**Background**

Survey crews and military observation teams map ground and watch sites far from any runway. Multicopters do not stay up long enough, and ordinary fixed-wing drones need a strip or a catapult. They need an unarmed fixed-wing drone that takes off and lands vertically, carries a camera that looks straight down, and travels in an ordinary estate car.

**Goals**

- Carry 1.2 kg of camera equipment.
- Stay up 1.5 hours on one charge, including three minutes of hover, with at least 10% of the charge left. Average draw in cruise: 550 W.
- Cruise at 20 m/s or faster.
- Give at least 1.5 times the take-off weight in vertical thrust, down to the end of the usable charge.
- Be rigged in the field by two people with nothing more than a pocket key. Batteries are changed on site.

**Constraints**

- Battery electric, 44.4 V nominal, to suit the operators' chargers.
- Take-off mass with payload: 17 kg at most, so that two people lift it easily.
- Wingspan: 2.8 m at most, for small clearings.
- The largest packed item must fit a load floor 1.6 m long and 0.9 m wide.
- Flight loads up to 4 g.
- Lands on grass up to 40 mm high and on slopes up to 5°.
- Works in showers.
- The present camera weighs 0.52 kg. Its body is 74 x 100 x 42 mm, with a lens 62 mm across underneath.
- About 100 aircraft a year, at a middle price: cost matters, but not above endurance.

# The design

**Minutes of hover, an hour and a half of flight**

I start with mass, because hover power follows from it. My tally is 14 kg with the present camera, of which 4.4 kg is battery. With the full payload I size for 14.8 kg, or 145 N.

Two packs of 22.2 V and 25 Ah in series give 44.4 V and 1,110 Wh. I plan to land with 15% left, so 943 Wh is usable. Hover on four 483 mm propellers takes about 1.3 kW ideally. With a propeller efficiency of 0.68 and 0.78 for motor and controller, that becomes 2,470 W. A pure multicopter of this mass would be down in 943 / 2,470 h = 23 minutes, so the wing must do the long work.

Could the lift propellers tilt and serve for cruise? Their pitch is 155 mm, so at their top 6,700 rpm they advance 0.155 x 6,700 / 60 = 17 m/s. That is below the required cruise, and a coarser pitch would spoil the hover. I therefore use four fixed lift rotors and a separate pusher of 330 mm diameter and 254 mm pitch, which advances 30 m/s at 7,000 rpm. The price is a fifth motor and four stopped propellers in the air stream.

Each lift rotor needs 36 N and 0.88 N m in hover, and gives 60 N at 1.45 N m. The motor is rated at 0.9 N m, with a 1.8 N m peak. Hover sits right at the rating, and at 16 kg with a parachute it takes 0.88 x 16 / 14.8 = 0.95 N m, which is over it. How hot the windings get in three minutes must still be worked out. At 210 rpm/V, full speed needs 6,700 / 210 = 31.9 V. About 8 V more is lost in windings, packs and leads, and the packs still give 40.2 V at the reserve. Two 3 mm pins on an 18 mm circle drive each propeller. At 1.8 N m each carries 100 N, or 14 MPa in shear.

**Keeping five discs apart**

Two booms, 740 mm apart, carry the lift rotors and also the tail. A single fuselage with separate rotor arms would need both structures, and its tail would stand where the pusher wants to be. The rotors stand 900 mm apart along each boom. Their middle is at x = 540, and my tally puts the centre of mass between 531 and 550.

The front discs pass the pod by over 40 mm. The rear blade tips pass about 34 mm ahead of the swept fins. The pusher plane cuts the rear lift discs' level, where its disc is 132 mm to each side and the lift discs begin at 187 mm. That leaves 55 mm while all five turn in transition.

Each boom is a 52 mm square aluminium tube with a 1 mm wall. A rotor at 60 N, 406 mm ahead of the front wing bolt, gives 24 N m and only about 10 MPa. Strength does not set the size. The motor mount's feet are 42 mm across, and the speed controller lies under the motor inside the tube. Milled notches open the tube under each motor. The tube needs its own die, which two booms an aircraft must pay for. Printed nylon noses and cones close the ends and form the flat motor seats in the notches.

**A wing that comes in three**

A span of 2.5 m leaves room under the limit and gives 0.615 m² of wing. At 22 m/s the lift coefficient is 0.8. One piece would not fit the car. Two halves would, but their joint would lie at the highest bending moment, between the booms. I split the wing 15 mm outboard of each boom's centreline.

At 4 g an outer panel lifts about 189 N, centred 0.40 m out: 76 N m at the joint. The joiner is a square tube, 17.8 mm outside and 15 mm inside, with a section modulus near 450 mm³ after its rounded corners. That makes about 170 MPa, against roughly 275 MPa yield for 6061-T6. The panel's own weight and the lighter loading toward the tip bring it nearer 115 MPa. The joiner is bonded into the outer spar and slides into the centre one. A 6 mm dowel sets the incidence, two draw latches hold each panel, and its connectors mate as it slides home.

Moulded sandwich skins would be lighter and stiffer, but they need moulds and hand work for every panel. At 100 aircraft a year I choose 1 mm ABS sheet, cut flat, bent hot and bonded over ribs, most of them laser-cut plywood. The thin skin needs stringers. Between the top stringers of the centre wing, outboard of its access cover, the widest clear gap is 38 mm, so a flat strip would buckle at 3.6 x 2,300 x (1/38)² = 5.7 MPa. Curvature raises that to an estimated 7.8 MPa, against 5.1 MPa at 4 g. The centre spar counts on the skins for its share of bending, so a wing must be load-tested.

Ailerons and elevators share one hollow nylon section. An aileron 490 mm long and 34 mm deep behind its hinge asks about 0.1 N m at 30 m/s. The servo is rated at 0.3 N m and stalls at 1.1 N m. Servo arm and horn are both 17 mm long, so the surface turns as the servo does.

**A pod that opens from the top**

The packs lie in line, their middle about 90 mm ahead of the centre of mass to balance the tail, on a plywood tray under two PVC angles. A bolted stop holds them, and a strap draws the rear one forward. The camera looks through a 65 mm window. It stands, with the avionics above it, on a deck that lifts out once four screws, the plugs and two air hoses are undone. Tub and hatch are large, plain shells, so they are vacuum-formed ABS. Frames are laser-cut plywood, which a drawing change alters at no tooling cost. The shaped fittings are sintered PA12.

Current runs from the packs through an isolating plug and a 125 A fuse to a power board. It goes on through 70 A fuses to each boom and 30 A to the pusher. A boom draws 64 A at full lift. Wing leads meet the pod at sockets under one cover. Two hoses run from the pitot-static tube in the nose to the airspeed sensor.

Five of the six frames, the tray, board and sockets are wired as a chassis on the bench and bonded into the tub. The deck follows, then the centre wing on two dowels and two bolts, then booms, tail and outer panels. Propellers go on with the isolating plug out. The tail cone comes off with eight screws, and a hand then reaches the power board through the rear frame.

The aircraft stands on a leg under the pod and on two ventral fins, which need no separate undercarriage. A tapered 7075 plate stiffens each ventral fin. It yields at about 200 N sideways on the foot, 1.4 times the aircraft's weight, so a hard sideways landing will bend it. This stays open: the side load of landing on a 5° slope must be calculated, and the plate thickened if it exceeds that.

**Against the brief**

The parachute I ask for below is not in the model that follows yet; it must be added before release.

- Payload 1.2 kg, looking straight down: met. The present camera's lens has 3 mm of room all round in its deck. At 4 g, 1.2 kg puts 47 N on the deck: about 19 MPa in the plywood beside the lens hole, against some 40 for birch.
- Endurance: (943 − 124) / 550 gives 89 minutes on the wing plus three in hover, so 92 minutes. Climb and transition must come out of the 5% between my reserve and the brief's. Not yet shown: 0.3 kg more already brings this to about 92 x 14.8 / 15.1 = 90 minutes, and the parachute asked for below will weigh more, so it too draws on that 5%. At 16 kg only 85 minutes remain and the 5% adds under 6, with next to nothing left for climb, so the parachute must be lighter or the packs hold more at the same weight. The 550 W rests on an estimated 13 N of drag, to which the leg's foot adds under 0.1 N, and is to be tested.
- Cruise: 22 m/s by calculation, to be tested.
- Thrust: 240 / 145 = 1.65 at full lift. Held to 125 A, the rotors give 240 x (125/128)^(2/3) = 236 N. That is 1.5 times 157 N, which leaves 12 N, or 1.2 kg, for the parachute. To be tested with it aboard, both at the 15% reserve, where there is almost no voltage to spare, and below that.
- Supply: 2 x 22.2 = 44.4 V in flight, met. Charging isn't shown: each pack alone is 22.2 V, so a 44.4 V charger needs both in series, on a lead not in the model yet. The buyer must say whether the chargers allow it.
- Mass: 14.8 kg by estimate, and 16 kg with the heaviest parachute that the thrust allows; to be weighed. Span: 2.5 m, met.
- Packing: the body with its booms is 1.43 m long over pitot cover and rear blades, and 0.81 m wide over the lift motors, with the blades parked along the booms. Met.
- Rigging: six latches and two small lock screws, with two more latches on the hatch. A battery change also undoes a strap, the plugs and one bolt. The lock screws take a 2 mm key and the bolt a 4 mm one, so a folding pocket key is enough. Met; the time is to be tested.
- 4 g: the joiner holds on paper; skins and centre spar are to be tested. The access cover takes 49 mm out of the top skin near the middle, where bending is highest; the stress beside it needs its own sum first.
- Grass: the pusher clears hard ground by 52 mm, so 12 mm above the tallest grass. Met on firm ground. The front sole carries about 120 N. No broader than the leg's end, it would have 235 mm², press 0.5 MPa and sink into soft turf. The leg therefore ends in a foot 74 mm long and 36 mm wide, which brings this to 0.05 MPa, about as much as a walker's shoe; wet turf is to be tested.
- Slope: the centre of mass lies only 47 mm inside the line between the middles of front and rear feet, so the aircraft tips at 10° or more. Met for standing in still air; wind is to be tested, and the side load on the ventral fins in landing is still to be calculated.
- Showers: not met yet. Coamings, foam seals and drains are there, but the lift controllers lie unsealed under open shafts in the motor seats; sealed ones must replace them before the test.
- 100 a year: the processes suit it. Price: not costed; parts and hours have yet to be added up.

Safety for people below is still missed too. There is one autopilot and no second supply, so either fault can lose the aircraft and drop 14.8 kg on someone. It needs an independent parachute that also stops the motors. Even then the handbook allows nobody underneath while it flies lower than the parachute takes to open, a height to be tested. A place must still be found for the parachute that keeps the balance and leaves the packs their way out through the hatch.

Full lift draws 128 A and all five motors at their peak 196 A, so the fuse and the packs, both rated at 125 A, allow these only briefly. The autopilot reads the current at the power board and is set to throttle back to 125 A, the pusher first, before either cuts the power in flight; lifting 1.5 times the weight takes only about 128 x (1.5/1.65)^1.5 = 111 A before the parachute is added.

design.py (build123d, millimetres) builds the pieces and their assembly, and ends with product, the parts list, where each made piece names the folder of its shop programs. Its other words: bodies: what moves as one, the first standing still; joins: how the copies of a body hold; joints: a tree, each at 0 in the pose drawn; loops: pins that close a linkage; cables: drawn only; order: each copy with the way it comes from, and how far; show: about six seconds of the product at work; yearly: how many are made in a year; spec: the ratings, loads, sizes and flows of such a product; drives: what moves each axis; tools: tool points with their payload; balances: it walks, flies, swims or balances. Part 1 of 4:

FILE: design.py
"""Twin-boom electric VTOL aircraft for observation and mapping: x aft from the boom noses, y to the right wing, z up."""
import math
from bisect import bisect
from functools import cache
from itertools import accumulate

from build123d import *

# ---------------------------------------------------------------- general sizes
BOND = 0.15  # glue line
SEAM = 0.08  # each shell stands this far from its parting plane
SKIN = 1.0
RIB_PLY, FRAME_PLY = 3, 4
PILOT, PILOT_DEPTH = 1.7, 8  # for ST 2.2 screws
DOWEL = 6  # ISO 2338
WASHER = 1  # ISO 7089 M5, under each M5 head that bears on nylon
LINK_D, COAX_D, LINK_SOCKET, LINK_PLUG, LINK_FLANGE = 8, 6, 14, 12, 1.5  # round signal and coaxial connectors at the joints

# ---------------------------------------------------------------- wing, from its root leading edge
WING = Location((432, 0, 300), (0, 3, 0))
HALF_SPAN, PANEL_JOINT, TIP_JOINT, JOINT_GAP = 1250, 385, 1212, 0.2  # the tips are separate pieces
ROOT_CHORD, TIP_CHORD, TIP_SETBACK, TIP_DROOP, TIP_PLUG = 280, 182, 76, 7, 12
CAMBER, WING_THICK = 0.035, 0.13
SPAR_X, SPAR_Z, SPAR, SPAR_WALL, OUTER_SPAR = 112, 7, 20, 1, 630  # stock tube
JOINER, JOINER_WALL, JOINER_LENGTH, JOINER_PLAY, JOINER_LEAD = 18, 1.5, 240, 0.2, 0.8  # stock tube, skimmed to slide in the spars
REAR_X, REAR_Z, REAR_D, REAR_WALL = 228, 5, 8, 0.9  # rear tube, which takes the incidence dowels
NOSE_ROD, NOSE_ROD_X, CENTRE_ROD, OUTER_ROD, OUTER_ROD_Y = 6, 3, 296, 786, 806  # backs the seam of the skins
CENTRE_RIBS, OUTER_RIBS = (155, 255), (560, 717, 860, 1010, 1110)
POD_RIB, STRINGER_PLY, STRINGER, STRINGER_NOTCH, STRINGER_END, STRINGER_ROOT = 18, 2, 7, 1.5, 362, 402
STRINGERS = {1: (30, 63, 96, 132, 170, 210), -1: (30, 96, 170, 210)}
SHORT_STRINGER = STRINGERS[1][3]  # stops at the wing cover
OUTER_STRINGERS = [(STRINGERS[side][k], side, OUTER_RIBS[rib]) for side, k, rib in ((1, 1, 1), (1, 2, 4), (1, 3, 2), (1, 4, 2), (1, 5, 1), (-1, 1, 2), (-1, 2, 2))]  # x, skin, last rib
POD_BOLT_X, POD_BOLT_Y, POD_BOLT, BOOM_BOLTS = 633, 50, 30, {496: 45, 618: 30}  # stations and lengths of the M5 bolts
POD_DOWEL_X, WING_DOWEL, SKIN_NOTCH = 418, 40, POD_RIB + 4 * BOND  # the pod hangs on two dowels in the leading edge
BOLT_TIP = 271.5
WING_LATCH_X, WING_LINK_X, WING_LINK_Z = (81, 210), 131, {LINK_D: 1, COAX_D: 14}
COVER_X, COVER_LENGTH, COVER_WIDTH, SILL, SILL_LAP = 134, 48, 118, 3.5, 7
SEAL, SEAL_GAP = 1.5, 1  # foam tape under wing cover and hatch, free and squeezed
HARNESS_X, HARNESS_LENGTH, HARNESS_WIDTH = 134, 56, 82  # opening over the pod's sockets
LAMP = Location((156, 1238, -5), (-90, 0, 0))
RADOME_X, RADOME_Y, RADOME_LENGTH, RADOME_WIDTH = 130, 565, 86, 124
RADOME_OPENING = (RADOME_X, RADOME_Y, RADOME_LENGTH + 0.6, RADOME_WIDTH + 0.6, 6.3)
ANTENNA = Pos(152, 532, 16)

# ---------------------------------------------------------------- control surfaces, from the hinge line at the horn
FLAP_CHORD, FLAP_NOSE, FLAP_EDGE, FLAP_WALL = 34, 5.6, 1.8, 0.9
AILERON_Y, AILERON_LENGTH, AILERON_Z, AILERON_REST, AILERON_THROW = 965, 490, 3.4, 5.7, 20
ELEVATOR_Y, ELEVATOR_LENGTH, ELEVATOR_THROW = 187, 372, 25
LEFT_AILERON_DROOP = 4
AILERON_PEG, AILERON_PEG_Z = 3, 2.3  # an aileron is two like halves
HINGE_Y, LUG_WIDTH, LUG_HIGH, NOTCH_WIDTH, NOTCH_END, HINGE_SEAT = 125, 6, 5.2, 6, 5.5, 6.3
HINGE_SHANK, HINGE_REACH, KNUCKLE, HINGE_PIN = 3, 20, 4.5, 1.2
COVE, SHROUD = 8, 3.5  # rear spar and skin edge ahead of the hinge
HORN, HORN_THICK, HORN_FROM, HORN_TO, PUSHROD, BALL_WIDTH = 17, 2.5, 7, 21, 65, 5
SERVO_X, SERVO_Y, SERVO_LUGS, BAY_SCREWS = 8 - PUSHROD, -21, 18.5, 26
BAY_Y, BAY_LENGTH, BAY_WIDTH = -16, 61, 54  # servo cover
BAY_OPENING = (SERVO_X, BAY_Y, BAY_LENGTH + 0.6, BAY_WIDTH + 0.6, 5.3)

# ---------------------------------------------------------------- boom and fin, from the boom's axis
BOOM_Y, BOOM_Z = 370, 255
BOOM = Pos(0, BOOM_Y, BOOM_Z)
BOOM_SIZE, BOOM_R, BOOM_WALL = 52, 14, 1
MOTORS, SEAT_Z, SEAT_HALF, SEAT_RAMP, SPIGOT = (90, 990), 16, 40, 30, 22
TUBE_FROM, TUBE_TO = MOTORS[0] - SEAT_HALF, MOTORS[1] + SEAT_HALF
NOSE_ROWS = [(-5, 6, 2.9, -8), (-3.5, 16, 7.6, -7.5), (1, 29, 13, -5.5), (9, 40, 16, -3), (20, 48, 16, -1), (35, 51.5, 14.5, 0), (TUBE_FROM - SEAM, BOOM_SIZE, BOOM_R, 0)]  # x, size, corner, z
STUB_D, STUB_Z = 45, -6
COLLAR_X, COLLAR_D, COLLAR_WIDTH, COLLAR_SPIGOT, COLLAR_BORE, COLLAR_FRONT, COLLAR_REAR = 1122, 47, 10, 40, 32, 20, 35
KEY_WIDTH, KEY_DEPTH, LOCK_AT = 6, 9, 19
CONE_ROWS = [(TUBE_TO + SEAM, BOOM_SIZE, BOOM_R, 0), (1045, 51.3, 15.5, -0.6), (1060, 49, 18.5, -2.6), (1075, 46.6, 21, -4.7), (1090, 45.3, 22, -5.7), (1106, STUB_D, 22.2, STUB_Z), (COLLAR_X, STUB_D, 22.2, STUB_Z)]
STUB_ROWS = [(COLLAR_X + COLLAR_WIDTH, STUB_D, STUB_Z), (1172, STUB_D, STUB_Z), (1212, 44, -5.5), (1258, 39.5, -6), (1302, 31.5, -7.5), (1345, 22, -9.5), (1383, 12, -11)]  # x, diameter, z
FIN_TOP = 166
FIN_ROWS = [(-11, 1217, 1381, 15), (FIN_TOP, 1327, 1470, 15)]  # z, leading edge, trailing edge, thickness
DORSAL_ROWS = [(1203, 2.5, 15.5), (1217, 3.8, 17.8), (1229, 4.6, 22), (1239, 5, 29), (1247, 5, 38), (1256, 5, 47)]  # x, half width, top of the fin's root fillet
FIN_ROOM = [(-3, 1224, 1384, 15), (FIN_TOP - 2, 1327, 1468, 15)]
CAP_ROWS = [(FIN_TOP + JOINT_GAP, 1327, 1470, 15), (210, 1334, 1470, 15)]
SOLE = 3
VENTRAL_ROWS = [(SOLE - BOOM_Z, 1218, 1252, 10), (-14, 1211, 1380, 18)]
VENTRAL_SPAR_X, VENTRAL_SPAR, VENTRAL_PEG_X = 1240, 4, 1310
VENTRAL_SPAR_ROWS = [(12, 12), (-30, 12), (-242, 5)]  # z, width across the fin
FIN_DOWELS, FIN_LINK_X, FIN_LATCH_X = (1345, 1396), 1380, 1362
FOOT_X, FOOT_Y, FOOT_D, FOOT_HIGH, MOUNT_PLATE, MOUNT_HUB, MOUNT_BORE = 34, 16, 10, 5, 3, 44, 16
MOTOR_PCD, ROTOR_PCD, SHAFT = 32, 18, 6  # 4 x M4 below, 4 x M3 on top
LIFT_D, LIFT_HIGH, CRUISE_D, CRUISE_HIGH = 68, 22, 50, 44
ADAPTER_D, ADAPTER_HIGH, ADAPTER_SINK, STUD, STUD_LENGTH, HUB_HIGH, DRIVE_PIN_R = 26, 17, 5, 6, 18, 7, 9
DRIVE_PINS = [(-DRIVE_PIN_R, 0), (DRIVE_PIN_R, 0)]  # opposite each other, so that the rotor is in balance
LIFT_PROP, LIFT_PITCH, CRUISE_PROP, CRUISE_PITCH = 483, 155, 330, 254
FRONT_RIGHT_PARKED = -25
POWER_X, POWER_LENGTH, POWER_WIDTH, POWER_HIGH, POWER_FACE = 588, 32, 14, 18, 33  # boom connector
POWER_FLANGE, POWER_SCREWS = (50, 18), (-21, 21)
HARDPOINT_WIDTH, HARDPOINT = 24, 6
ESC, DRAIN, DRAINS = (66, 23, 14), 3, (MOTORS[0] - 35, MOTORS[1] + 35)  # a controller lies under each lift motor

# ---------------------------------------------------------------- tailplane, from its leading edge
TAIL = Pos(1330, 0, 448)
TAIL_CHORD, TAIL_THICK = 142, 0.125  # in two halves
TAIL_SPAR_X, TAIL_SPAR_D, TAIL_SPAR_WALL, TAIL_SPAR_LENGTH, TAIL_RIBS = 14, 10, 0.5, 710, (1, 115, 250, 350)

# ---------------------------------------------------------------- pod, from its parting plane
POD_Z = 255
POD = Pos(0, 0, POD_Z)
POD_ROWS = [  # x, half width, bottom, top, widest line, fullness above, fullness below
    (-62, 6, -33, -21, -27, 2, 2), (-45, 31, -55, 0, -22, 2.1, 2.1), (-15, 52, -73, 19, 0, 2.2, 2.4), (17, 65, -85, 45, 0, 2.3, 2.6),
    (62, 78, -92, 69, 0, 2.4, 2.8), (107, 87, -96, 80, 0, 2.4, 3), (173, 93, -98, 85, 0, 2.4, 3), (240, 95, -100, 81, 0, 2.4, 3),
    (305, 95, -102, 72, 0, 2.5, 3), (385, 95, -104, 64, 0, 2.6, 3), (457, 95, -106, 64, 0, 2.6, 3), (541, 93, -108, 62, 0, 2.6, 3),
    (633, 86, -109, 52, 0, 2.6, 2.9), (690, 75, -109, 38, 0, 2.5, 2.7), (715, 68, -107, 34, -4, 2.4, 2.6), (740, 60, -101, 30, -14, 2.3, 2.4),
    (766, 48, -91, 17, -26, 2.2, 2.2), (792, 31, -72, -2, -34, 2, 2)]
POD_WALL, POD_LIP, POD_LAP, POD_DRAFT = 1.4, 3, 12, {1: 1.5, -1: 2.5}
POD_FIT = POD_WALL + BOND
BEAM = 8  # across the deck at the wing's dowels and at its bolts
DECK_NUT, DECK_NUT_FLANGE, DECK_NUT_LENGTH, DECK_NUT_Z = 7, 12, 10, 19.9
COAMING, COAMING_RISE, DECK_LIP = 6, (20, 52), 7  # they lap under the sides and the end of the hatch
LONGERON, LONGERON_LAP = 4.2, 8  # in from the pod's side, down from its rim
NOSE_JOINT, HATCH_END, WING_BAY, TAIL_JOINT, HATCH_GAP = -15, 377, 430.5, 690, 0.8  # the nose and tail cones are separate pieces
HATCH_LATCH_X, HATCH_LATCH_Y = 314, 95.2
FRAMES = (62, 215, 385, 520, 592, 672)
TRAY_Z, CAMERA_DECK_Z, PILLAR = -85, -50, 60
PACK, TRAY_TONGUE, STRAP_X, STRAP_WIDTH, PULL_WIDTH, WEBBING = (138, 115, 85), 90, 338, 25, 20, 1  # 6 x 5 cells in 23 mm holders under their board
PACK_OUTLET, PACK_OUTLET_Y, PACK_SOCKET_Y, PACK_SOCKET_Z = -28, -30, 75, -16  # the packs' own leads plug in under the hatch
MAIN_SOCKET, MAIN_FLANGE, MAIN_PLUG, MAIN_PITCH, MAIN_KEY = (26, 14, 22), 2, 20, 12, 2
MAIN_FUSE, FUSE_X, LEAD_HOLE = (46, 20, 16), 486, 12
GUIDE, GUIDE_WALL, GUIDE_LENGTH, GUIDE_MITRE, GUIDE_PLAY = 15, 2, 219, 45, 0.5  # stock angle
STOP = (20, 60, 12)  # ahead of the packs
CAMERA_X, WINDOW_D, GLASS_D, GLASS, GLASS_Z, DAMPER = 137, 65, 75, 2, -91, 10
DAMPERS = [(CAMERA_X + x, y) for x in (-29, 29) for y in (-41, 41)]
PILLARS = [(x, y) for x in (78, 200) for y in (-42, 42)]
CLEAT = (12, 14, 12)
CLEATS = [(x + way * (FRAME_PLY + CLEAT[0]) / 2, side * y) for x, way, y in ((FRAMES[0], -1, 41), (FRAMES[1], 1, 60)) for side in (-1, 1)]
PANEL, PANEL_TOP = (572, 36, 80), 31.5  # x, length, width and top of the socket panel under the wing cover
PANEL_POWER, PANEL_LINKS, PANEL_PEGS = (577, 19.5), {LINK_D: (562, 10), COAX_D: (562, 28)}, [(-54, 16), (54, 16)]
SADDLE_OPENINGS = ((474, 76, 156), (536, 22, 156), (PANEL[0], PANEL[1] + 0.6, PANEL[2] + 0.6), (609, 26, 150), (657, 24, 90))  # x, length, width: over leg bolts, fuse, sockets and board screws
TUB_DRAIN, TUB_DRAINS = 4, [(56, 0), (209, 0), (379, 0), (511, -19), (511, 19), (586, 0), (666, 0)]  # ahead of each frame
BOARD_X, BOARD, BOARD_SPACER = 633, (70, 84, 1.6), 12
BOARD_HOLES = [(x, y) for x in (-30, 30) for y in (-37, 37)]
BOARD_IN, BOARD_IN_PITCH, BOARD_OUT_X, BOARD_OUT_Y, XT60_PITCH, BOARD_AUX, BOARD_SENSE = -27, 14, 27, 21, 7.2, (-14, 36), (10, -36)  # leads and plugs
LOOM_Y, LOOM_Z = 70, -50  # cable holes in the frames
PAD = 10
LEG_ROWS = [(PAD + SOLE - POD_Z, 403, 433, 10), (-100, 408, 562, 22)]
LEG_FOOT_X, LEG_FOOT, LEG_FOOT_HIGH = 418, (74, 36, 10), 6  # length, width and corner: 0.05 MPa on the turf
LEG_BOLTS, KEEL_TOP, LEG_WASHER, BARREL, BARREL_LENGTH, BARREL_Z = (442, 478), -92, (15, 1.2), 10, 14, -125
THRUST_Z, BULKHEAD_X, BULKHEAD = -33, 765, 3
BULKHEAD_SCREWS = [(x, y) for x in (-28, 28) for y in (-20, 20)]
SINK_X, SINK, SINK_BODY, SINK_SCREWS = 730, (34, 76, 2), (28, 56, 12), (-33.5, 33.5)  # the cruise controller, in the tail cone's right side
BEACON_X, BEACON_Z = 706, -108.5
PITOT_X, PITOT_Z, PITOT_LENGTH, STATIC_HOLES, STATIC_NIPPLE, STREAMER = -192, -27, 160, 24, 5, 1
ARMING, ARMING_PEGS = Location((406, 84, 23), (-90, 0, 0)), [(66, 23), (77, 23)]
LATCH_SCREW, KEEPER_SCREW, LATCH_EAR = -22, 11.5, 6.5

UP = (Align.CENTER, Align.CENTER, Align.MIN)
DOWN = (Align.CENTER, Align.CENTER, Align.MAX)


# ---------------------------------------------------------------- plain features
def block(x0, x1, y0, y1, z0, z1):
    return Solid.make_box(x1 - x0, y1 - y0, z1 - z0, Plane((x0, y0, z0)))


def rod(d, a, b):
    way = Vector(b) - Vector(a)
    return Solid.make_cylinder(d / 2, way.length, Plane(a, z_dir=way))


def post(d, x, y, z0, z1):
    return rod(d, (x, y, z0), (x, y, z1))


def slab(x, y, length, width, r, z0, z1):
    """An upright prism with round corners."""
    face = Face.make_rect(length, width, Plane((x, y, z0)))
    return Solid.extrude(face.fillet_2d(r, face.vertices()), (0, 0, z1 - z0))


def turned(*profile):
    """A solid of revolution about z through (radius, z) corners."""
    return Solid.revolve(Face(Wire.make_polygon([(r, 0, z) for r, z in profile])), 360, Axis.Z)


def socket_hole(d, depth):
    """A blind hole below z = 0, with a lead-in."""
    return turned((0, 0.5), (d / 2 + 1, 0.5), (d / 2, -0.5), (d / 2, -depth), (0, -depth))


def cut(*tools):
    for tool in tools:
        add(tool, mode=Mode.SUBTRACT)


def pilots(places):
    return [p * post(PILOT, 0, 0, -PILOT_DEPTH, 1) for p in places]


def link_seat(d):
    """A round connector's hole across a joint, with a shoulder behind the flange of each half."""
    r, flange, back = d / 2 + BOND, d / 2 + LINK_FLANGE + BOND, JOINT_GAP + LINK_FLANGE
    return turned((0, -LINK_SOCKET - 1), (r, -LINK_SOCKET - 1), (r, -LINK_FLANGE), (flange, -LINK_FLANGE), (flange, back), (r, back), (r, LINK_PLUG + 1), (0, LINK_PLUG + 1))


def link_boss(d):
    return post(d + 5.6, 0, 0, -LINK_SOCKET, LINK_PLUG)


def bolt_circle(pcd):
    return [(pcd / 2 * math.cos(math.radians(a)), pcd / 2 * math.sin(math.radians(a))) for a in (45, 135, 225, 315)]


def left_hand(piece):
    return mirror(piece, Plane.XZ)


def other_side(place):
    """The mirror image of a place, for a piece that is symmetric about its own xz plane, or mirrored in it."""
    p = Plane(place)
    flip = lambda v: (v.X, -v.Y, v.Z)
    return Plane(flip(p.origin), flip(p.x_dir), flip(p.z_dir)).location


def both(*places):
    """Places on the left, then on the right."""
    return [*map(other_side, places), *places]


def point(place, *xyz):
    return (place * Pos(*xyz)).position


# ---------------------------------------------------------------- aerofoils
def foil(chord, camber, thick, side, off, end=1.0, count=16):
    """Points of a NACA four-digit section, upper (side 1) or lower (-1), standing off the skin's inner face by off."""
    def at(u):
        x = u * u
        half = 5 * thick * (0.2969 * u - 0.126 * x - 0.3516 * x ** 2 + 0.2843 * x ** 3 - 0.1036 * x ** 4)
        mean = camber * (1 - ((x - 0.4) / (0.4 if x < 0.4 else 0.6)) ** 2)
        return complex(x, mean + side * half) * chord
    points = [(-off - chord / 1500, 0)]  # draft at the parting
    for k in range(1, count + 1):
        u = math.sqrt(end) * k / count
        along = at(u + 1e-5) - at(u - 1e-5)
        p = at(u) + side * off * 1j * (1 if u == 1 else along / abs(along))
        points.append((p.real, p.imag + side * SEAM))
    return points


def wing(y):
    """Leading edge, chord, camber and thickness at a span station."""
    share = max(y - PANEL_JOINT, 0) / (HALF_SPAN - PANEL_JOINT)
    return TIP_SETBACK * share, ROOT_CHORD + (TIP_CHORD - ROOT_CHORD) * share, CAMBER, WING_THICK


def tail(y):
    return 0, TAIL_CHORD, 0, TAIL_THICK


def loop(first, second):
    """A closed outline from two rows of points that run the same way."""
    edges = [Edge.make_spline(row, parameters=list(range(len(row)))) for row in (first, second)]
    return Wire(edges + [Edge.make_line(first[k], second[k]) for k in (0, -1) if (first[k] - second[k]).length > 1e-6])


def panel_points(panel, y, side, off, end=1.0, count=16):
    x0, *section = panel(y)
    return [Vector(x0 + x, y, z) for x, z in foil(*section, side, off, end, count)]


def panel_outline(panel, y, off, end=1.0):
    return loop(*(panel_points(panel, y, side, off, end) for side in (1, -1)))


def panel_solid(panel, y0, y1, off, end=1.0):
    return Solid.make_loft([panel_outline(panel, y, off, end) for y in (y0, y1)], ruled=True)


def panel_layer(panel, y0, y1, side, inner=0.0, outer=SKIN, end=1.0):
    """A skin, or a layer under it."""
    def row(y, off):
        nose, *rest = panel_points(panel, y, side, off, end)
        return [nose + Vector(0, 0, side * SEAM), *rest]
    return Solid.make_loft([loop(row(y, inner), row(y, outer)) for y in (y0, y1)], ruled=True)


def panel_z(panel, x, y, side, off=SKIN):
    x0, *section = panel(y)
    row = foil(*section, side, off, count=200)
    k = min(max(bisect([p[0] for p in row], x - x0), 1), 200)
    (xa, za), (xb, zb) = row[k - 1], row[k]
    return za + (zb - za) * (x - x0 - xa) / (xb - xa)


def on_skin(panel, x, y, side):
    """A place on the skin, z pointing out of it."""
    rise = (panel_z(panel, x + 1, y, side) - panel_z(panel, x - 1, y, side)) / 2
    return Plane((x, y, panel_z(panel, x, y, side)), (1, 0, rise), (-side * rise, 0, side)).location


def blade_outline(z, x0, x1, thick, wall=0.0):
    chord = x1 - x0 - SKIN
    rows = [foil(chord, 0, (thick - 2 * SKIN - 2 * SEAM) / chord, side, SKIN - wall, 0.8 if wall else 1) for side in (1, -1)]
    return loop(*([Vector(x0 + SKIN + x, y, z) for x, y in row] for row in rows))


def blade(rows, wall=0.0):
    """An upright fin or leg; with wall, the room in it."""
    return Solid.make_loft([blade_outline(*row, wall) for row in rows], ruled=len(rows) == 2)


# ---------------------------------------------------------------- pod and boom sections
def pod_row(x):
    """The pod's sizes at a station, on a curve through the rows that never overshoots them."""
    root = lambda v: math.sqrt(v - POD_ROWS[0][0] + 1)
    knots = [root(r[0]) for r in POD_ROWS]
    k = min(max(bisect(knots, root(x)) - 1, 0), len(knots) - 2)
    h = knots[k + 1] - knots[k]
    t, sizes = (root(x) - knots[k]) / h, []
    for column in list(zip(*POD_ROWS))[1:]:
        rates = [(b - a) / (v - u) for a, b, u, v in zip(column, column[1:], knots, knots[1:])]
        slopes = [rates[0], *(2 * p * q / (p + q) if p * q > 0 else 0 for p, q in zip(rates, rates[1:])), rates[-1]]
        sizes.append((1 + 2 * t) * (1 - t) ** 2 * column[k] + t * (1 - t) ** 2 * h * slopes[k] + t * t * (3 - 2 * t) * column[k + 1] + t * t * (t - 1) * h * slopes[k + 1])
    return sizes


def pod_arch(x, side, inset=0.0, gap=0.0):
    """The upper (side 1) or lower (-1) half of the pod's outline, inset from its outer face and gap off its widest line."""
    half, z0, z1, mid, above, below = pod_row(x)
    lean = [math.hypot(1, b - a) for a, b in zip(pod_row(x - 0.5), pod_row(x + 0.5))]
    half, mid = half - inset * lean[0], mid + side * gap
    high, power = (z1 - inset * lean[2] - mid, above) if side > 0 else (z0 + inset * lean[1] - mid, below)
    draft = math.tan(math.radians(POD_DRAFT[side]))
    fine = []
    for k in range(401):
        c, rise = math.cos(k * math.pi / 400), math.sin(k * math.pi / 400) ** (2 / power) if 0 < k < 400 else 0
        fine.append(complex((half - draft * abs(high) * rise) * math.copysign(abs(c) ** (2 / power), c), mid + high * rise))
    run = [0, *accumulate(abs(b - a) for a, b in zip(fine, fine[1:]))]
    spots = [(min(bisect(run, s), 400) - 1, s) for s in (run[-1] * k / 12 for k in range(13))]
    points = [fine[i] + (fine[i + 1] - fine[i]) * (s - run[i]) / (run[i + 1] - run[i]) for i, s in spots]
    ways = [Vector(0, -draft, way * side) * (run[-1] / 12) for way in (1, -1)]
    return Edge.make_spline([Vector(x, p.real, p.imag) for p in points], ways, parameters=list(range(13)), scale=False)


def pod_outline(x, inset=0.0):
    return Wire([pod_arch(x, side, inset) for side in (1, -1)])


def pod_stations(x0, x1):
    """Closer together toward the nose."""
    tip = POD_ROWS[0][0] - 1
    a, b, count = math.sqrt(x0 - tip), math.sqrt(x1 - tip), max(round((x1 - x0) / 13), 8)
    return [tip + (a + (b - a) * k / count) ** 2 for k in range(count + 1)]


def pod_solid(x0, x1, inset=0.0):
    return Solid.make_loft([pod_outline(x, inset) for x in pod_stations(x0, x1)])


def pod_layer(x0, x1, side, outer=0.0, inner=POD_WALL):
    """A half shell, or a layer inside it."""
    def section(x):
        a, b = (pod_arch(x, side, inset, SEAM) for inset in (outer, inner))
        return Wire([a, Edge.make_line(a @ 1, b @ 1), b, Edge.make_line(b @ 0, a @ 0)])
    return Solid.make_loft([section(x) for x in pod_stations(x0, x1)])


def on_pod(x, share, side=-1):
    """A place on the pod's lower or upper (side 1) half, z pointing out of it."""
    fore, here, aft = (pod_arch(x + step, side) for step in (-1, 0, 1))
    along = aft @ share - fore @ share
    return Plane(here @ share, along, along.cross(here % share) * -side).location


def pod_half(x, z, inset):
    """Half the pod's width at a height near its widest line."""
    arch = pod_arch(x, 1 if z > 0 else -1, inset)
    row = arch.positions([k / 200 for k in range(30)])
    a, b = next((a, b) for a, b in zip(row, row[1:]) if abs(b.Z) >= abs(z))
    return a.Y + (b.Y - a.Y) * (z - a.Z) / (b.Z - a.Z)


def above_wing(side, off, ahead):
    """All that lies over the centre wing's lower (side -1) or upper (1) face, from ahead of its leading edge to behind its trailing edge."""
    row = [point(WING, *p) for p in panel_points(wing, -PANEL_JOINT - 20, side, off)]
    front, back = row[0] - Vector(ahead, 0, 0), row[-1] + Vector(ahead, 0, 0)
    corners = [row[-1], back, back + Vector(0, 0, 80), front + Vector(0, 0, 80), front, row[0]]
    rim = Wire([Edge.make_spline(row, parameters=list(range(len(row)))), *map(Edge.make_line, corners, corners[1:])])
    return Solid.extrude(Face(rim), (0, 2 * PANEL_JOINT + 40, 0))


def boom_outline(x, size, r, z, inset=0.0):
    face = Face.make_rect(size - 2 * inset, size - 2 * inset, Plane((x, 0, z), (0, 1, 0), (1, 0, 0)))
    return face.fillet_2d(r - inset, face.vertices()).outer_wire()


def boom_loft(rows, inset=0.0):
    return Solid.make_loft([boom_outline(*row, inset) for row in rows])


def boom_prism(x0, x1, inset):
    return Solid.extrude(Face(boom_outline(x0, BOOM_SIZE, BOOM_R, 0, inset)), (x1 - x0, 0, 0))


def stub_loft(inset=0.0):
    return Solid.make_loft([Wire.make_circle(d / 2 - inset, Plane((x, 0, z), (0, -1, 0), (1, 0, 0))) for x, d, z in STUB_ROWS])


# ---------------------------------------------------------------- places on the right side
IN_WING, IN_POD, IN_BOOM, IN_TAIL = WING.inverse(), POD.inverse(), BOOM.inverse(), TAIL.inverse()
HINGE_SWEEP = math.degrees(math.atan2(ROOT_CHORD - TIP_CHORD - TIP_SETBACK, HALF_SPAN - PANEL_JOINT))
NOSE_SWEEP = math.degrees(math.atan2(TIP_SETBACK, HALF_SPAN - PANEL_JOINT))
AILERON = Location((sum(wing(AILERON_Y)[:2]) - FLAP_CHORD, AILERON_Y, AILERON_Z), (0, 0, HINGE_SWEEP))
ELEVATOR = Pos(TAIL_CHORD - FLAP_CHORD, ELEVATOR_Y, 0)
AILERON_CUT = AILERON_Y - AILERON_LENGTH / 2 - 1.5
CENTRE_END, OUTER_ROOT = PANEL_JOINT - JOINT_GAP, PANEL_JOINT + JOINT_GAP
WING_LATCHES = [on_skin(wing, x, PANEL_JOINT, 1) * Rot(0, 0, -90) for x in WING_LATCH_X]
WING_LINKS = {d: Location((WING_LINK_X, PANEL_JOINT - SEAM, z), (-90, 0, 0)) for d, z in WING_LINK_Z.items()}
POD_DOWEL = Location((POD_DOWEL_X, 0, WING.position.Z), (0, 90, 0))
FIN_LATCH = Plane((FIN_LATCH_X, 8, FIN_TOP), (0, 0, 1), (0, 1, 0)).location
HATCH_LATCH = Plane((HATCH_LATCH_X, HATCH_LATCH_Y, 0), (0, 0, 1), (0, 1, 0)).location
COLLAR = Location((COLLAR_X, 0, STUB_Z), (0, 90, 0))
COLLAR_LINK, FIN_LINK = COLLAR * Pos(0, 0, COLLAR_WIDTH + COLLAR_REAR), Pos(FIN_LINK_X, 0, FIN_TOP)
LOCK = Location((COLLAR_X + LOCK_AT, STUB_D / 2, STUB_Z), (-90, 0, 0))
CRUISE = Location((BULKHEAD_X + BULKHEAD, 0, THRUST_Z), (0, 90, 0))
FEET = [(x, y) for x in (-FOOT_X, FOOT_X) for y in (-FOOT_Y, FOOT_Y)]
COVER_SCREWS = [on_skin(wing, COVER_X + x, y, 1) for y in (-POD_BOLT_Y, POD_BOLT_Y) for x in (-14, 14)]
PACK_X = [FRAMES[4] - FRAME_PLY / 2 - (k + 0.5) * PACK[0] for k in (1, 0)]
STOP_X = PACK_X[0] - (PACK[0] + STOP[0]) / 2
PACK_TOP, LEAD_Z = TRAY_Z + RIB_PLY + PACK[2], PACK_SOCKET_Z - MAIN_PITCH / 2
CONE_SCREWS = both(*(on_pod(TAIL_JOINT + POD_LAP / 2, *spot) for spot in ((0.05, 1), (0.09, -1), (0.21, -1), (0.41, -1))))
SINK_SEAT = on_pod(SINK_X, 0.1) * Pos(0, 0, 0.3)
AVIONICS_Z = CAMERA_DECK_Z + 2 * RIB_PLY + PILLAR


def latch_screws(latch, along):
    return [latch * Pos(along, y, 1) for y in (-LATCH_EAR, LATCH_EAR)]


def wing_latch_screws(along):
    return [p for latch in WING_LATCHES for p in latch_screws(latch, along)]


def bay_screws(panel, hinge):
    spots = [point(hinge, SERVO_X + x, SERVO_Y, 0) for x in (-BAY_SCREWS, BAY_SCREWS)]
    return [on_skin(panel, p.X, p.Y, -1) for p in spots]


def servo_screws(hinge):
    return [hinge * Location((SERVO_X + x, SERVO_Y, -1), (180, 0, 0)) for x in (-SERVO_LUGS, SERVO_LUGS)]


def bolt_in_skin(x, y, side):
    """Where an upright bolt at that station passes the skin."""
    z = point(WING, x - WING.position.X, y, panel_z(wing, x - WING.position.X, 0, side)).Z
    return point(IN_WING, x, y, z).X, y


def skin_holes(side):
    """Round holes (x, y, d) in the centre skins."""
    bolts = [(x, s * BOOM_Y) for x in BOOM_BOLTS for s in (-1, 1)] + [(POD_BOLT_X, s * POD_BOLT_Y) for s in (-1, 1)]
    holes = [(*bolt_in_skin(x, y, side), 12 if side > 0 else 7) for x, y in bolts]
    return holes + [(p.position.X, p.position.Y, 4) for p in both(*wing_latch_screws(KEEPER_SCREW)) if side > 0]


def skin_windows(side):
    """Openings (x, y, length, width, corner) in the centre skins."""
    if side > 0:
        return [(COVER_X, 0, COVER_LENGTH + 0.6, COVER_WIDTH + 0.6, 8.3)]
    return [(HARNESS_X, 0, HARNESS_LENGTH, HARNESS_WIDTH, 8), *((*bolt_in_skin(POWER_X, s * BOOM_Y, -1), POWER_LENGTH + 3, POWER_WIDTH + 3, 3) for s in (-1, 1))]


def skin_notches(side):
    """Where the pod ribs' noses come through the leading edge: the middle of each notch's rear edge."""
    return [on_skin(wing, NOSE_ROD + 2 * BOND, y, side) * Pos(0, 0, -SKIN / 2) for y in (-POD_BOLT_Y, POD_BOLT_Y)]


def stringer_z(x, y, side, depth=0.0):
    """A stringer's edge against the skin, or a level so far inside it."""
    return side * (min(side * panel_z(wing, x + u * STRINGER_PLY / 2, y, side, -SEAM) for u in (-1, 1)) - depth)


def stringers_at(y):
    """The stringers (x, skin) that cross a span station."""
    if y < PANEL_JOINT:
        return [(x, side) for side, row in STRINGERS.items() for x in row if y > COVER_WIDTH / 2 or x != SHORT_STRINGER]
    return [(x, side) for x, side, last in OUTER_STRINGERS if y <= last]


def stringer_slots(y, y0, y1, depth, width=STRINGER_PLY + 2 * BOND):
    """Their slots from y0 to y1 in the rib at station y."""
    return [block(x - width / 2, x + width / 2, y0, y1, *sorted((stringer_z(x, y, side, depth), 40 * side))) for x, side in stringers_at(y)]


# ---------------------------------------------------------------- wing pieces
def centre_skin(side):
    with BuildPart() as skin:
        add(panel_layer(wing, -CENTRE_END, CENTRE_END, side))
        cut(*(post(d, x, y, -20, 40) for x, y, d in skin_holes(side)))
        cut(*(slab(*window, -20, 40) for window in skin_windows(side)), *(p * block(-30, 0, -SKIN_NOTCH / 2, SKIN_NOTCH / 2, -30, 5) for p in skin_notches(side)))
    return skin.part


def make_centre_top_skin():
    return centre_skin(1)


def make_centre_bottom_skin():
    return centre_skin(-1)


@cache
def outer_skin(side):
    with BuildPart() as skin:
        add(panel_layer(wing, OUTER_ROOT, TIP_JOINT - JOINT_GAP, side))
        cut(AILERON * block(-SHROUD, 60, -300, 300, -20, 20) & block(0, 300, AILERON_CUT, HALF_SPAN, -30, 30))
        if side > 0:
            cut(*(post(4, p.position.X, p.position.Y, 0, 40) for p in wing_latch_screws(LATCH_SCREW)))
            cut(slab(*RADOME_OPENING, 0, 40))
        else:
            cut(AILERON * slab(*BAY_OPENING, -20, 0))
    return skin.part


def make_right_top_skin():
    return outer_skin(1)


def make_left_top_skin():
    return left_hand(outer_skin(1))


def make_right_bottom_skin():
    return outer_skin(-1)


def make_left_bottom_skin():
    return left_hand(outer_skin(-1))


def square_tube(size, wall, length):
    with BuildPart() as tube:
        with BuildSketch(Plane.XZ):
            RectangleRounded(size, size, wall + 0.5)
            RectangleRounded(size - 2 * wall, size - 2 * wall, 0.5, mode=Mode.SUBTRACT)
        extrude(amount=length / 2, both=True)
    return tube.part


def round_stock(d, wall, length):
    with BuildPart() as tube:
        with BuildSketch(Plane.XZ):
            Circle(d / 2)
            if wall:
                Circle(d / 2 - wall, mode=Mode.SUBTRACT)
        extrude(amount=length / 2, both=True)
    return tube.part


def make_centre_spar():
    return square_tube(SPAR, SPAR_WALL, 2 * CENTRE_END)


def make_outer_spar():
    return square_tube(SPAR, SPAR_WALL, OUTER_SPAR)


def make_wing_joiner():
    with BuildPart() as joiner:
        Box(JOINER - JOINER_PLAY, JOINER_LENGTH, JOINER - JOINER_PLAY)
        chamfer(joiner.edges().filter_by(Axis.Y, reverse=True), JOINER_LEAD)
        add(square_tube(JOINER, JOINER_WALL, JOINER_LENGTH), mode=Mode.INTERSECT)
    return joiner.part


def make_rear_tube():
    return round_stock(REAR_D, REAR_WALL, 2 * CENTRE_END)


def make_middle_nose_rod():
    return round_stock(NOSE_ROD, 0, 2 * POD_BOLT_Y - POD_RIB - 1)


def make_centre_nose_rod():
    return round_stock(NOSE_ROD, 0, CENTRE_ROD)


def make_outer_nose_rod():
    return round_stock(NOSE_ROD, 0, OUTER_ROD)


def hinge_x(y):
    return AILERON.position.X - (y - AILERON_Y) * math.tan(math.radians(HINGE_SWEEP))


def ply_rib(y):
    """A rib with its spar holes, and a post under each stringer's slot; the leads run through the hole behind the spar."""
    face = y + RIB_PLY / 2
    x0, chord, *_ = wing(face)
    end = (hinge_x(face) - COVE - RIB_PLY - SEAM - x0) / chord if y > AILERON_CUT else 0.94
    flat = lambda wire: Face(Rot(-90, 0, 0) * Pos(0, -face, 0) * wire)
    with BuildPart() as rib:
        with BuildSketch(mode=Mode.PRIVATE) as holes:
            add(flat(panel_outline(wing, face, -4.5, 0.7)))
            with Locations((SPAR_X, 0), (x0, 0)):
                Rectangle(SPAR + 12, 80, mode=Mode.SUBTRACT)
            with Locations(*((x, 0) for x, side in stringers_at(y) if side > 0)):
                Rectangle(9, 80, mode=Mode.SUBTRACT)
            fillet(holes.vertices(), 2)
        with BuildSketch(Plane.XZ):
            add(flat(panel_outline(wing, face, -BOND, end)))
            add(holes.sketch, mode=Mode.SUBTRACT)
            with Locations((x0 + NOSE_ROD_X, 0)):
                Rectangle(NOSE_ROD + 2 * BOND, 40, mode=Mode.SUBTRACT)
            with Locations((SPAR_X, SPAR_Z)):
                if y < OUTER_ROOT + OUTER_SPAR:
                    RectangleRounded(SPAR + 2 * BOND, SPAR + 2 * BOND, 1, mode=Mode.SUBTRACT)
                else:
                    SlotOverall(SPAR, 14, mode=Mode.SUBTRACT)
            if y < PANEL_JOINT:
                with Locations((REAR_X, REAR_Z)):
                    Circle(REAR_D / 2 + BOND, mode=Mode.SUBTRACT)
        extrude(amount=RIB_PLY / 2, both=True)
        cut(*stringer_slots(y, -RIB_PLY, RIB_PLY, STRINGER - STRINGER_NOTCH))
    return rib.part


def make_centre_rib():
    return ply_rib(CENTRE_RIBS[0])


def make_rib_a():
    return ply_rib(OUTER_RIBS[0])


def make_rib_b():
    return ply_rib(OUTER_RIBS[1])


def make_rib_c():
    return ply_rib(OUTER_RIBS[2])


def make_rib_d():
    return ply_rib(OUTER_RIBS[3])


def make_rib_e():
    return ply_rib(OUTER_RIBS[4])


def centre_stringer(y0):
    """Its notches set the ribs' stations along the spar."""
    ribs = [(POD_BOLT_Y, POD_RIB), *((y, RIB_PLY) for y in CENTRE_RIBS)]
    with BuildPart() as stringer:
        with BuildSketch(Plane.YZ):
            with Locations((y0, 0)):
                Rectangle(STRINGER_END - y0, STRINGER, align=(Align.MIN, Align.MAX))
            for y, width in ribs:
                with Locations((-y, -STRINGER), (y, -STRINGER)):
                    Rectangle(width + JOINT_GAP, 2 * STRINGER_NOTCH, mode=Mode.SUBTRACT)
        extrude(amount=STRINGER_PLY / 2, both=True)
    return stringer.part


def make_centre_stringer():
    return centre_stringer(-STRINGER_END)


def make_short_stringer():
    return centre_stringer(COVER_WIDTH / 2 + SILL_LAP + 0.5)


def outer_stringer(x, side, last):
    """Follows the tapering skin, sets the ribs' stations, and is let in for the radome's flanges."""
    stations = [STRINGER_ROOT + (last + 6 - STRINGER_ROOT) * k / 6 for k in range(7)]
    edges = [[(y, stringer_z(x, y, side, depth)) for y in stations] for depth in (0, STRINGER)]
    with BuildPart() as stringer:
        with BuildSketch(Plane.YZ):
            with BuildLine():
                for row in edges:
                    Spline(*row)
                for end in (0, -1):
                    Line(edges[0][end], edges[1][end])
            make_face()
            with Locations(*((y, stringer_z(x, y, side, STRINGER)) for y in OUTER_RIBS if y <= last)):
                Rectangle(RIB_PLY + JOINT_GAP, 2 * STRINGER_NOTCH, mode=Mode.SUBTRACT)
            if side > 0 and abs(x - RADOME_X) < RADOME_LENGTH / 2 - 6:
                with Locations(*((y, stringer_z(x, y, side)) for y in (RADOME_Y - RADOME_WIDTH / 2, RADOME_Y + RADOME_WIDTH / 2))):
                    Rectangle(16, 2 * STRINGER_NOTCH, mode=Mode.SUBTRACT)
        extrude(amount=STRINGER_PLY / 2, both=True)
    return stringer.part


def make_stringer_a():
    return outer_stringer(*OUTER_STRINGERS[0])


def make_stringer_b():
    return outer_stringer(*OUTER_STRINGERS[1])


def make_stringer_c():
    return outer_stringer(*OUTER_STRINGERS[2])


def make_stringer_d():
    return outer_stringer(*OUTER_STRINGERS[3])


def make_stringer_e():
    return outer_stringer(*OUTER_STRINGERS[4])


def make_stringer_f():
    return outer_stringer(*OUTER_STRINGERS[5])


def make_stringer_g():
    return outer_stringer(*OUTER_STRINGERS[6])


def spanwise(d, x, z, y0=0, y1=500):
    return rod(d, (x, y0, z), (x, y1, z))


def spar_room(grown):
    half = SPAR / 2 + grown
    return block(SPAR_X - half, SPAR_X + half, -100, 500, SPAR_Z - half, SPAR_Z + half)


def spar_mouth(y):
    """The lead-in where the spar enters a rib's face."""
    square = lambda size, at: Face.make_rect(size, size, Plane((SPAR_X, at, SPAR_Z), (1, 0, 0), (0, 1, 0))).outer_wire()
    return Solid.make_loft([square(SPAR, y - 0.9), square(SPAR + 1.8, y), square(SPAR, y + 0.9)], ruled=True)


def bolt_boss(x, y):
    return IN_WING * post(14, x, y, BOLT_TIP, 340)


def cover_outline(grown):
    """A prism round the wing cover."""
    return slab(COVER_X, 0, COVER_LENGTH + 2 * grown, COVER_WIDTH + 2 * grown, 8 + grown, 0, 40)


def cover_layer(inner, outer):
    return panel_layer(wing, -COVER_WIDTH, COVER_WIDTH, 1, inner, outer, 0.9)


def bolt_hole(x, y, length):
    return IN_WING * Pos(x, y, BOLT_TIP) * turned((0, 0), (2.75, 0), (2.75, length - WASHER), (5.25, length - WASHER), (5.25, 70), (0, 70))


def make_pod_rib():
    """Takes the pod's dowel and bolt to both spars."""
    half, notch = POD_RIB / 2, STRINGER - STRINGER_NOTCH
    screws = [Pos(0, POD_BOLT_Y, 0) * p for p in COVER_SCREWS[:2]]
    with BuildPart() as rib:
        add(panel_solid(wing, -half, half, -BOND, 0.93))
        bosses = [block(x0, x1, -20, 20, -20, 40) for x0, x1 in ((-5, 34), (SPAR_X - 14, COVER_X + 32))] + [bolt_boss(POD_BOLT_X, 0), spanwise(REAR_D + 4, REAR_X, REAR_Z, -20)]
        bosses += stringer_slots(POD_BOLT_Y, -20, 20, notch + 4, 10)
        cut(*(panel_solid(wing, y0, y1, -2.4, 0.8).cut(*bosses) for y0, y1 in ((-half - 1, -1), (1, half + 1))))
        add(panel_solid(wing, -half, half, SKIN - BOND) & block(-5, NOSE_ROD, -20, 20, -20, 20))
        cut(spar_room(BOND), spar_mouth(-half), spar_mouth(half), spanwise(REAR_D + 2 * BOND, REAR_X, REAR_Z, -20), *stringer_slots(POD_BOLT_Y, -20, 20, notch))
        cut(bolt_hole(POD_BOLT_X, 0, POD_BOLT), IN_WING * POD_DOWEL * post(DOWEL + 2 * BOND, 0, 0, 0, WING_DOWEL))
        cut(cover_layer(-SILL - SEAM, SKIN) & cover_outline(SILL_LAP + BOND), *(p * post(6.6, 0, 0, -9.2, 0) for p in screws))
        with BuildSketch(Plane.XZ):
            with Locations((142, 8)):
                RectangleRounded(28, 15, 4)  # harness
            with Locations((47, 7), (79, 8)):
                Circle(7)
        extrude(amount=POD_RIB, both=True, mode=Mode.SUBTRACT)
    return rib.part


@cache
def make_right_boom_rib():
    """Closes the centre wing, and takes the boom's bolts, the connectors and the latch keepers."""
    socket = IN_WING * BOOM * Pos(POWER_X, 0, POWER_FACE)
    screws = wing_latch_screws(KEEPER_SCREW)
    with BuildPart() as rib:
        add(panel_solid(wing, CENTRE_END - 28, CENTRE_END + SEAM, -BOND, 0.93))
        bosses = [spar_room(2), spanwise(REAR_D + 4, REAR_X, REAR_Z), *(p * link_boss(d) for d, p in WING_LINKS.items())]
        bosses += [socket * slab(0, 0, POWER_LENGTH + 3.4, POWER_WIDTH + 4, 4, -10, 40), *(bolt_boss(x, BOOM_Y) for x in BOOM_BOLTS), *(p * post(6, 0, 0, -9.5, 0) for p in screws)]
        cut(panel_solid(wing, CENTRE_END - 30, CENTRE_END - 2, -1.5, 0.8).cut(*bosses))
        cut(spar_room(BOND), spar_mouth(CENTRE_END - 28), spanwise(REAR_D + 2 * BOND, REAR_X, REAR_Z), *(p * link_seat(d) for d, p in WING_LINKS.items()))
        cut(*stringer_slots(STRINGER_END, 0, STRINGER_END, STRINGER))
        cut(socket * slab(0, 0, POWER_LENGTH + 2 * BOND, POWER_WIDTH + 2 * BOND, 2, -10, POWER_HIGH), socket * block(-13, 13, -12, 0, 5, 17))
        cut(*(bolt_hole(x, BOOM_Y, length) for x, length in BOOM_BOLTS.items()), *pilots(screws))
    return rib.part


def make_left_boom_rib():
    return left_hand(make_right_boom_rib())


@cache
def make_right_root_rib():
    screws = wing_latch_screws(LATCH_SCREW)
    with BuildPart() as rib:
        add(panel_solid(wing, OUTER_ROOT - SEAM, OUTER_ROOT + 27, -BOND, 0.93))
        bosses = [spar_room(2), spanwise(DOWEL + 5, REAR_X, REAR_Z), *(p * link_boss(d) for d, p in WING_LINKS.items()), *(p * post(6, 0, 0, -9.5, 0) for p in screws)]
        cut(panel_solid(wing, OUTER_ROOT + 1.5, OUTER_ROOT + 30, -1.3, 0.8).cut(*bosses))
        cut(spar_room(BOND), spar_mouth(OUTER_ROOT + 27), spanwise(DOWEL + 2 * BOND, REAR_X, REAR_Z, 0, PANEL_JOINT + WING_DOWEL / 2), *pilots(screws))
        cut(*(p * link_seat(d) for d, p in WING_LINKS.items()), *stringer_slots(OUTER_ROOT + 27, STRINGER_ROOT, HALF_SPAN, STRINGER + SEAM))
    return rib.part


def make_left_root_rib():
    return left_hand(make_right_root_rib())


def tip_outline(y):
    """The top curls down while the underside sweeps up to meet it."""
    share = ((y - TIP_JOINT) / (HALF_SPAN - TIP_JOINT)) ** 2
    top, under = (panel_points(wing, y, side, SKIN) for side in (1, -1))
    crown = [Vector(p.X, y, p.Z * (1 - 0.3 * share) - TIP_DROOP * share) for p in top]
    deep = [p.Z - q.Z for p, q in zip(top, under)]
    return loop(crown, [Vector(q.X, y, c.Z - d + max(d - 2.2, 0) * 0.93 * share) for q, c, d in zip(under, crown, deep)])


@cache
def make_right_tip():
    x0, chord, *_ = wing(TIP_JOINT)
    with BuildPart() as tip:
        add(Solid.make_loft([tip_outline(TIP_JOINT + (HALF_SPAN - TIP_JOINT) * k / 4) for k in range(5)]))
        extrude(Face(panel_outline(wing, TIP_JOINT + 0.5, -SEAM, (hinge_x(TIP_JOINT) - COVE - RIB_PLY - 1 - x0) / chord)), amount=TIP_PLUG, dir=(0, -1, 0))
        with BuildSketch(Plane(LAMP)):
            Ellipse(22, 6.5)
        with BuildSketch(Plane(LAMP * Pos(0, -7, -20))):
            Ellipse(22, 4)
        loft()
        cut(panel_solid(wing, TIP_JOINT - TIP_PLUG - 1, TIP_JOINT + 10, -1.6, 0.72), LAMP * rod(6 + 2 * BOND, (0, 0, 1), (0, 0, -7)), LAMP * rod(5, (0, 0, -5), (0, -8, -22)))
        with BuildSketch(Plane(LAMP)):
            Ellipse(22.5, 7)
        extrude(amount=20, mode=Mode.SUBTRACT)
    return tip.part


def make_left_tip():
    return left_hand(make_right_tip())


def make_wing_cover():
    """Over the plugs that join the wing's harness to the pod."""
    with BuildPart() as cover:
        add(cover_layer(-BOND, SKIN))
        add(cover_outline(0), mode=Mode.INTERSECT)
        cut(*(p * post(2.5, 0, 0, -3, 1) for p in COVER_SCREWS))
    return cover.part


def make_cover_sill():
    """Frames the opening under the skin, with a rebate for the cover's seal."""
    with BuildPart() as sill:
        add(cover_layer(-SILL, -BOND) & cover_outline(SILL_LAP))
        add([p * post(6, 0, 0, -9, -SILL) for p in COVER_SCREWS])
        cut(cover_layer(-BOND - SEAL_GAP, SKIN) & (cover_outline(0.3) - cover_outline(-4.5)))
        cut(slab(COVER_X, 0, COVER_LENGTH - 8, 2 * POD_BOLT_Y - POD_RIB, 4, 0, 40), *pilots(COVER_SCREWS))
    return sill.part

@cache
def make_right_radome():
    """A flush panel over the antenna, bonded under the skin by a flange at each end."""
    y0, y1 = RADOME_Y - RADOME_WIDTH, RADOME_Y + RADOME_WIDTH
    with BuildPart() as radome:
        add(panel_layer(wing, y0, y1, 1, 0, end=0.9) & slab(RADOME_X, RADOME_Y, RADOME_LENGTH, RADOME_WIDTH, 6, 0, 40))
        for end in (-1, 1):
            edge = RADOME_Y + end * RADOME_WIDTH / 2
            add(panel_layer(wing, y0, y1, 1, -0.6, 0.5, 0.9) & slab(RADOME_X, edge - 3 * end, RADOME_LENGTH - 16, 4, 1, 0, 40))
            add(panel_layer(wing, y0, y1, 1, -BOND - 1, -BOND, 0.9) & slab(RADOME_X, edge, RADOME_LENGTH - 14, 14, 3, 0, 40))
        add(ANTENNA * slab(0, 0, 8, 40, 2, 0, 20) & panel_solid(wing, y0, y1, 0.5))
    return radome.part


def make_left_radome():
    return left_hand(make_right_radome())


def make_wing_fairing():
    """Carries the pod's back over the leading edge, and ends in a rim 0.5 thick."""
    wedge = pod_solid(WING_BAY + 1.2, 510) & IN_POD * above_wing(1, SKIN + BOND, 5)
    with BuildPart() as fairing:
        add(Solid.extrude(wedge.faces().filter_by(GeomType.EXTRUSION)[0], (0, 0, 40)))
        add(pod_solid(WING_BAY, 510, -0.5), mode=Mode.INTERSECT)
    return fairing.part


def make_aileron_spar():
    """Closes the wing ahead of the aileron and carries its hinge lugs."""
    ends = (AILERON_CUT - AILERON_Y + 0.4, TIP_JOINT - AILERON_Y - 0.4)
    edge = lambda y, side: (y, panel_z(wing, *tuple(point(AILERON, -COVE, y, 0))[:2], side, -SEAM) - AILERON_Z)
    with BuildPart() as spar:
        with BuildSketch(Plane.YZ.offset(-COVE)):
            Polygon(edge(ends[0], -1), edge(ends[1], -1), edge(ends[1], 1), edge(ends[0], 1), align=None)
            with Locations((-HINGE_Y, 0), (HINGE_Y, 0)):
                Rectangle(LUG_WIDTH + 2 * BOND, LUG_HIGH + 2 * BOND, mode=Mode.SUBTRACT)
        extrude(amount=-RIB_PLY)
    return spar.part


def hinge_bore(y, way):
    """Takes a hinge's shank ahead of (way -1) or behind (1) the hinge line."""
    seat = NOTCH_END if way > 0 else HINGE_SEAT
    return Location((way * seat, y, 0), (0, -90 * way, 0)) * socket_hole(HINGE_SHANK + 2 * BOND, HINGE_REACH + 0.5 - seat)


def make_hinge_lug():
    with BuildPart() as lug:
        add(block(-COVE + SEAM, -HINGE_SEAT, -10, 10, -4, 4))  # flange
        add(block(-HINGE_REACH, -COVE + 1, -LUG_WIDTH / 2, LUG_WIDTH / 2, -LUG_HIGH / 2, LUG_HIGH / 2))  # tenon
        cut(hinge_bore(0, -1))
    return lug.part


# ---------------------------------------------------------------- control surfaces and their drives
def flap_section():
    """One section serves ailerons and elevators."""
    with BuildSketch() as section:
        tangent = math.acos((FLAP_NOSE - FLAP_EDGE / 2) / FLAP_CHORD)
        x, z = FLAP_NOSE * math.cos(tangent), FLAP_NOSE * math.sin(tangent)
        with BuildLine():
            ThreePointArc((x, z), (-FLAP_NOSE, 0), (x, -z))
            Polyline((x, -z), (FLAP_CHORD, -FLAP_EDGE / 2), (FLAP_CHORD, FLAP_EDGE / 2), (x, z))
        make_face()
    return section.sketch


def flap(length):
    """Hollow between its ends, hinges and horn; the powder leaves each cell by two holes in the nose."""
    cells = [sorted((side * a, side * b)) for a, b in ((7, HINGE_Y - 6), (HINGE_Y + 6, length / 2 - SKIN)) for side in (-1, 1)]
    with BuildPart() as surface:
        extrude(Plane.XZ * flap_section(), amount=length / 2, both=True)
        for y0, y1 in cells:
            with BuildSketch(Plane.XZ.offset(-y1)):
                add(flap_section())
                offset(amount=-FLAP_WALL)
                split(bisect_by=Plane.YZ.offset(FLAP_CHORD - 5), keep=Keep.BOTTOM)
            extrude(amount=y1 - y0, mode=Mode.SUBTRACT)
            cut(*(rod(4, (-FLAP_NOSE - 1, y, 0), (0, y, 0)) for y in (y0 + 6, y1 - 6)))
        with BuildSketch():
            with Locations((NOTCH_END - 10, -HINGE_Y), (NOTCH_END - 10, HINGE_Y)):
                Rectangle(20, NOTCH_WIDTH)
            with Locations(((HORN_FROM + HORN_TO) / 2, 0)):
                Rectangle(HORN_TO - HORN_FROM + 2 * BOND, HORN_THICK + 2 * BOND)
        extrude(amount=10, both=True, mode=Mode.SUBTRACT)
        cut(*(hinge_bore(y, 1) for y in (-HINGE_Y, HINGE_Y)))
    return surface.part


def make_aileron_half():
    """The other half is the same piece turned over; they are pegged and bonded round the horn."""
    with BuildPart() as half:
        add(flap(AILERON_LENGTH))
        split(bisect_by=Plane.XZ, keep=Keep.BOTTOM)
        add(Location((0, 0, AILERON_PEG_Z), (-90, 0, 0)) * turned((0, 0), (AILERON_PEG / 2, 0), (AILERON_PEG / 2, 4.5), (AILERON_PEG / 2 - 0.5, 5), (0, 5)))
        cut(spanwise(AILERON_PEG + 2 * BOND, 0, -AILERON_PEG_Z, 0, 5.5))
    return half.part


def make_elevator():
    return flap(ELEVATOR_LENGTH)


def make_hinge_fork():
    """The fixed half of a point hinge, with its riveted pin."""
    half = KNUCKLE / 2
    with BuildPart() as fork:
        add([spanwise(KNUCKLE, 0, 0, -half, half), block(-HINGE_SEAT, 0, -half, half, -2, 2), rod(HINGE_SHANK, (-HINGE_REACH, 0, 0), (-HINGE_SEAT, 0, 0))])
        cut(block(-half - 0.3, 5, -0.85, 0.85, -5, 5))
        add(spanwise(HINGE_PIN, 0, 0, -half, half))
    return fork.part


def make_hinge_eye():
    with BuildPart() as eye:
        add([spanwise(KNUCKLE, 0, 0, -0.8, 0.8), block(0, 4, -0.8, 0.8, -1.5, 1.5)])
        add([rod(KNUCKLE, (3.5, 0, 0), (NOTCH_END, 0, 0)), rod(HINGE_SHANK, (NOTCH_END, 0, 0), (HINGE_REACH, 0, 0))])
        cut(spanwise(HINGE_PIN + 0.02, 0, 0, -1, 1))
    return eye.part


def make_horn():
    """Its tab goes right through the surface and is bonded to both skins."""
    with BuildPart() as horn:
        with BuildSketch(Plane.XZ) as outline:
            Polygon((-2, 2.5 - HORN), (2, -3 - HORN), (HORN_TO + 3, -5), (HORN_TO + 3, -2.9), (HORN_TO, -2.9), (HORN_TO, 4), (HORN_FROM, 6), (HORN_FROM, -6.5), align=None)
            fillet(outline.vertices().sort_by(Axis.Y)[-2:], 1)
            with Locations((0, -HORN)):
                Circle(4)
                Circle(1.1, mode=Mode.SUBTRACT)
        extrude(amount=HORN_THICK / 2, both=True)
    return horn.part


def servo_posts(hinge):
    return [hinge * slab(SERVO_X + x, SERVO_Y, 15, 12, 2, -15, 25) for x in (-22.8, 22.8)]


def servo_pocket(panel, hinge):
    """The way in from below, the seats of the servo's lugs, and the pilot holes."""
    return [hinge * slab(SERVO_X, BAY_Y, 45, BAY_WIDTH - 6, 2, -20, 1), *pilots([*servo_screws(hinge), *bay_screws(panel, hinge)])]


@cache
def make_right_servo_frame():
    y0, y1 = AILERON_Y - 60, AILERON_Y + 30
    with BuildPart() as frame:
        add(panel_solid(wing, y0, y1, -BOND, 0.9) & AILERON * slab(SERVO_X, BAY_Y, BAY_LENGTH + 12, BAY_WIDTH + 12, 8, -20, 30))
        cut((Pos(0, 0, 2.2) * panel_solid(wing, y0, y1, -BOND, 0.9)).cut(*servo_posts(AILERON)))
        cut(*servo_pocket(wing, AILERON))
    return frame.part


def make_left_servo_frame():
    return left_hand(make_right_servo_frame())


def servo_cover(panel, hinge):
    y = hinge.position.Y
    with BuildPart() as cover:
        add(panel_layer(panel, y - 60, y + 30, -1, -BOND, end=0.9))
        add(hinge * slab(SERVO_X, BAY_Y, BAY_LENGTH, BAY_WIDTH, 5, -20, 0), mode=Mode.INTERSECT)
        cut(hinge * slab(-PUSHROD, 0, 21, 4.5, 2, -20, 0), *(p * post(2.5, 0, 0, -3, 1) for p in bay_screws(panel, hinge)))
    return cover.part


def make_right_aileron_cover():
    return servo_cover(wing, AILERON)


def make_left_aileron_cover():
    return left_hand(make_right_aileron_cover())
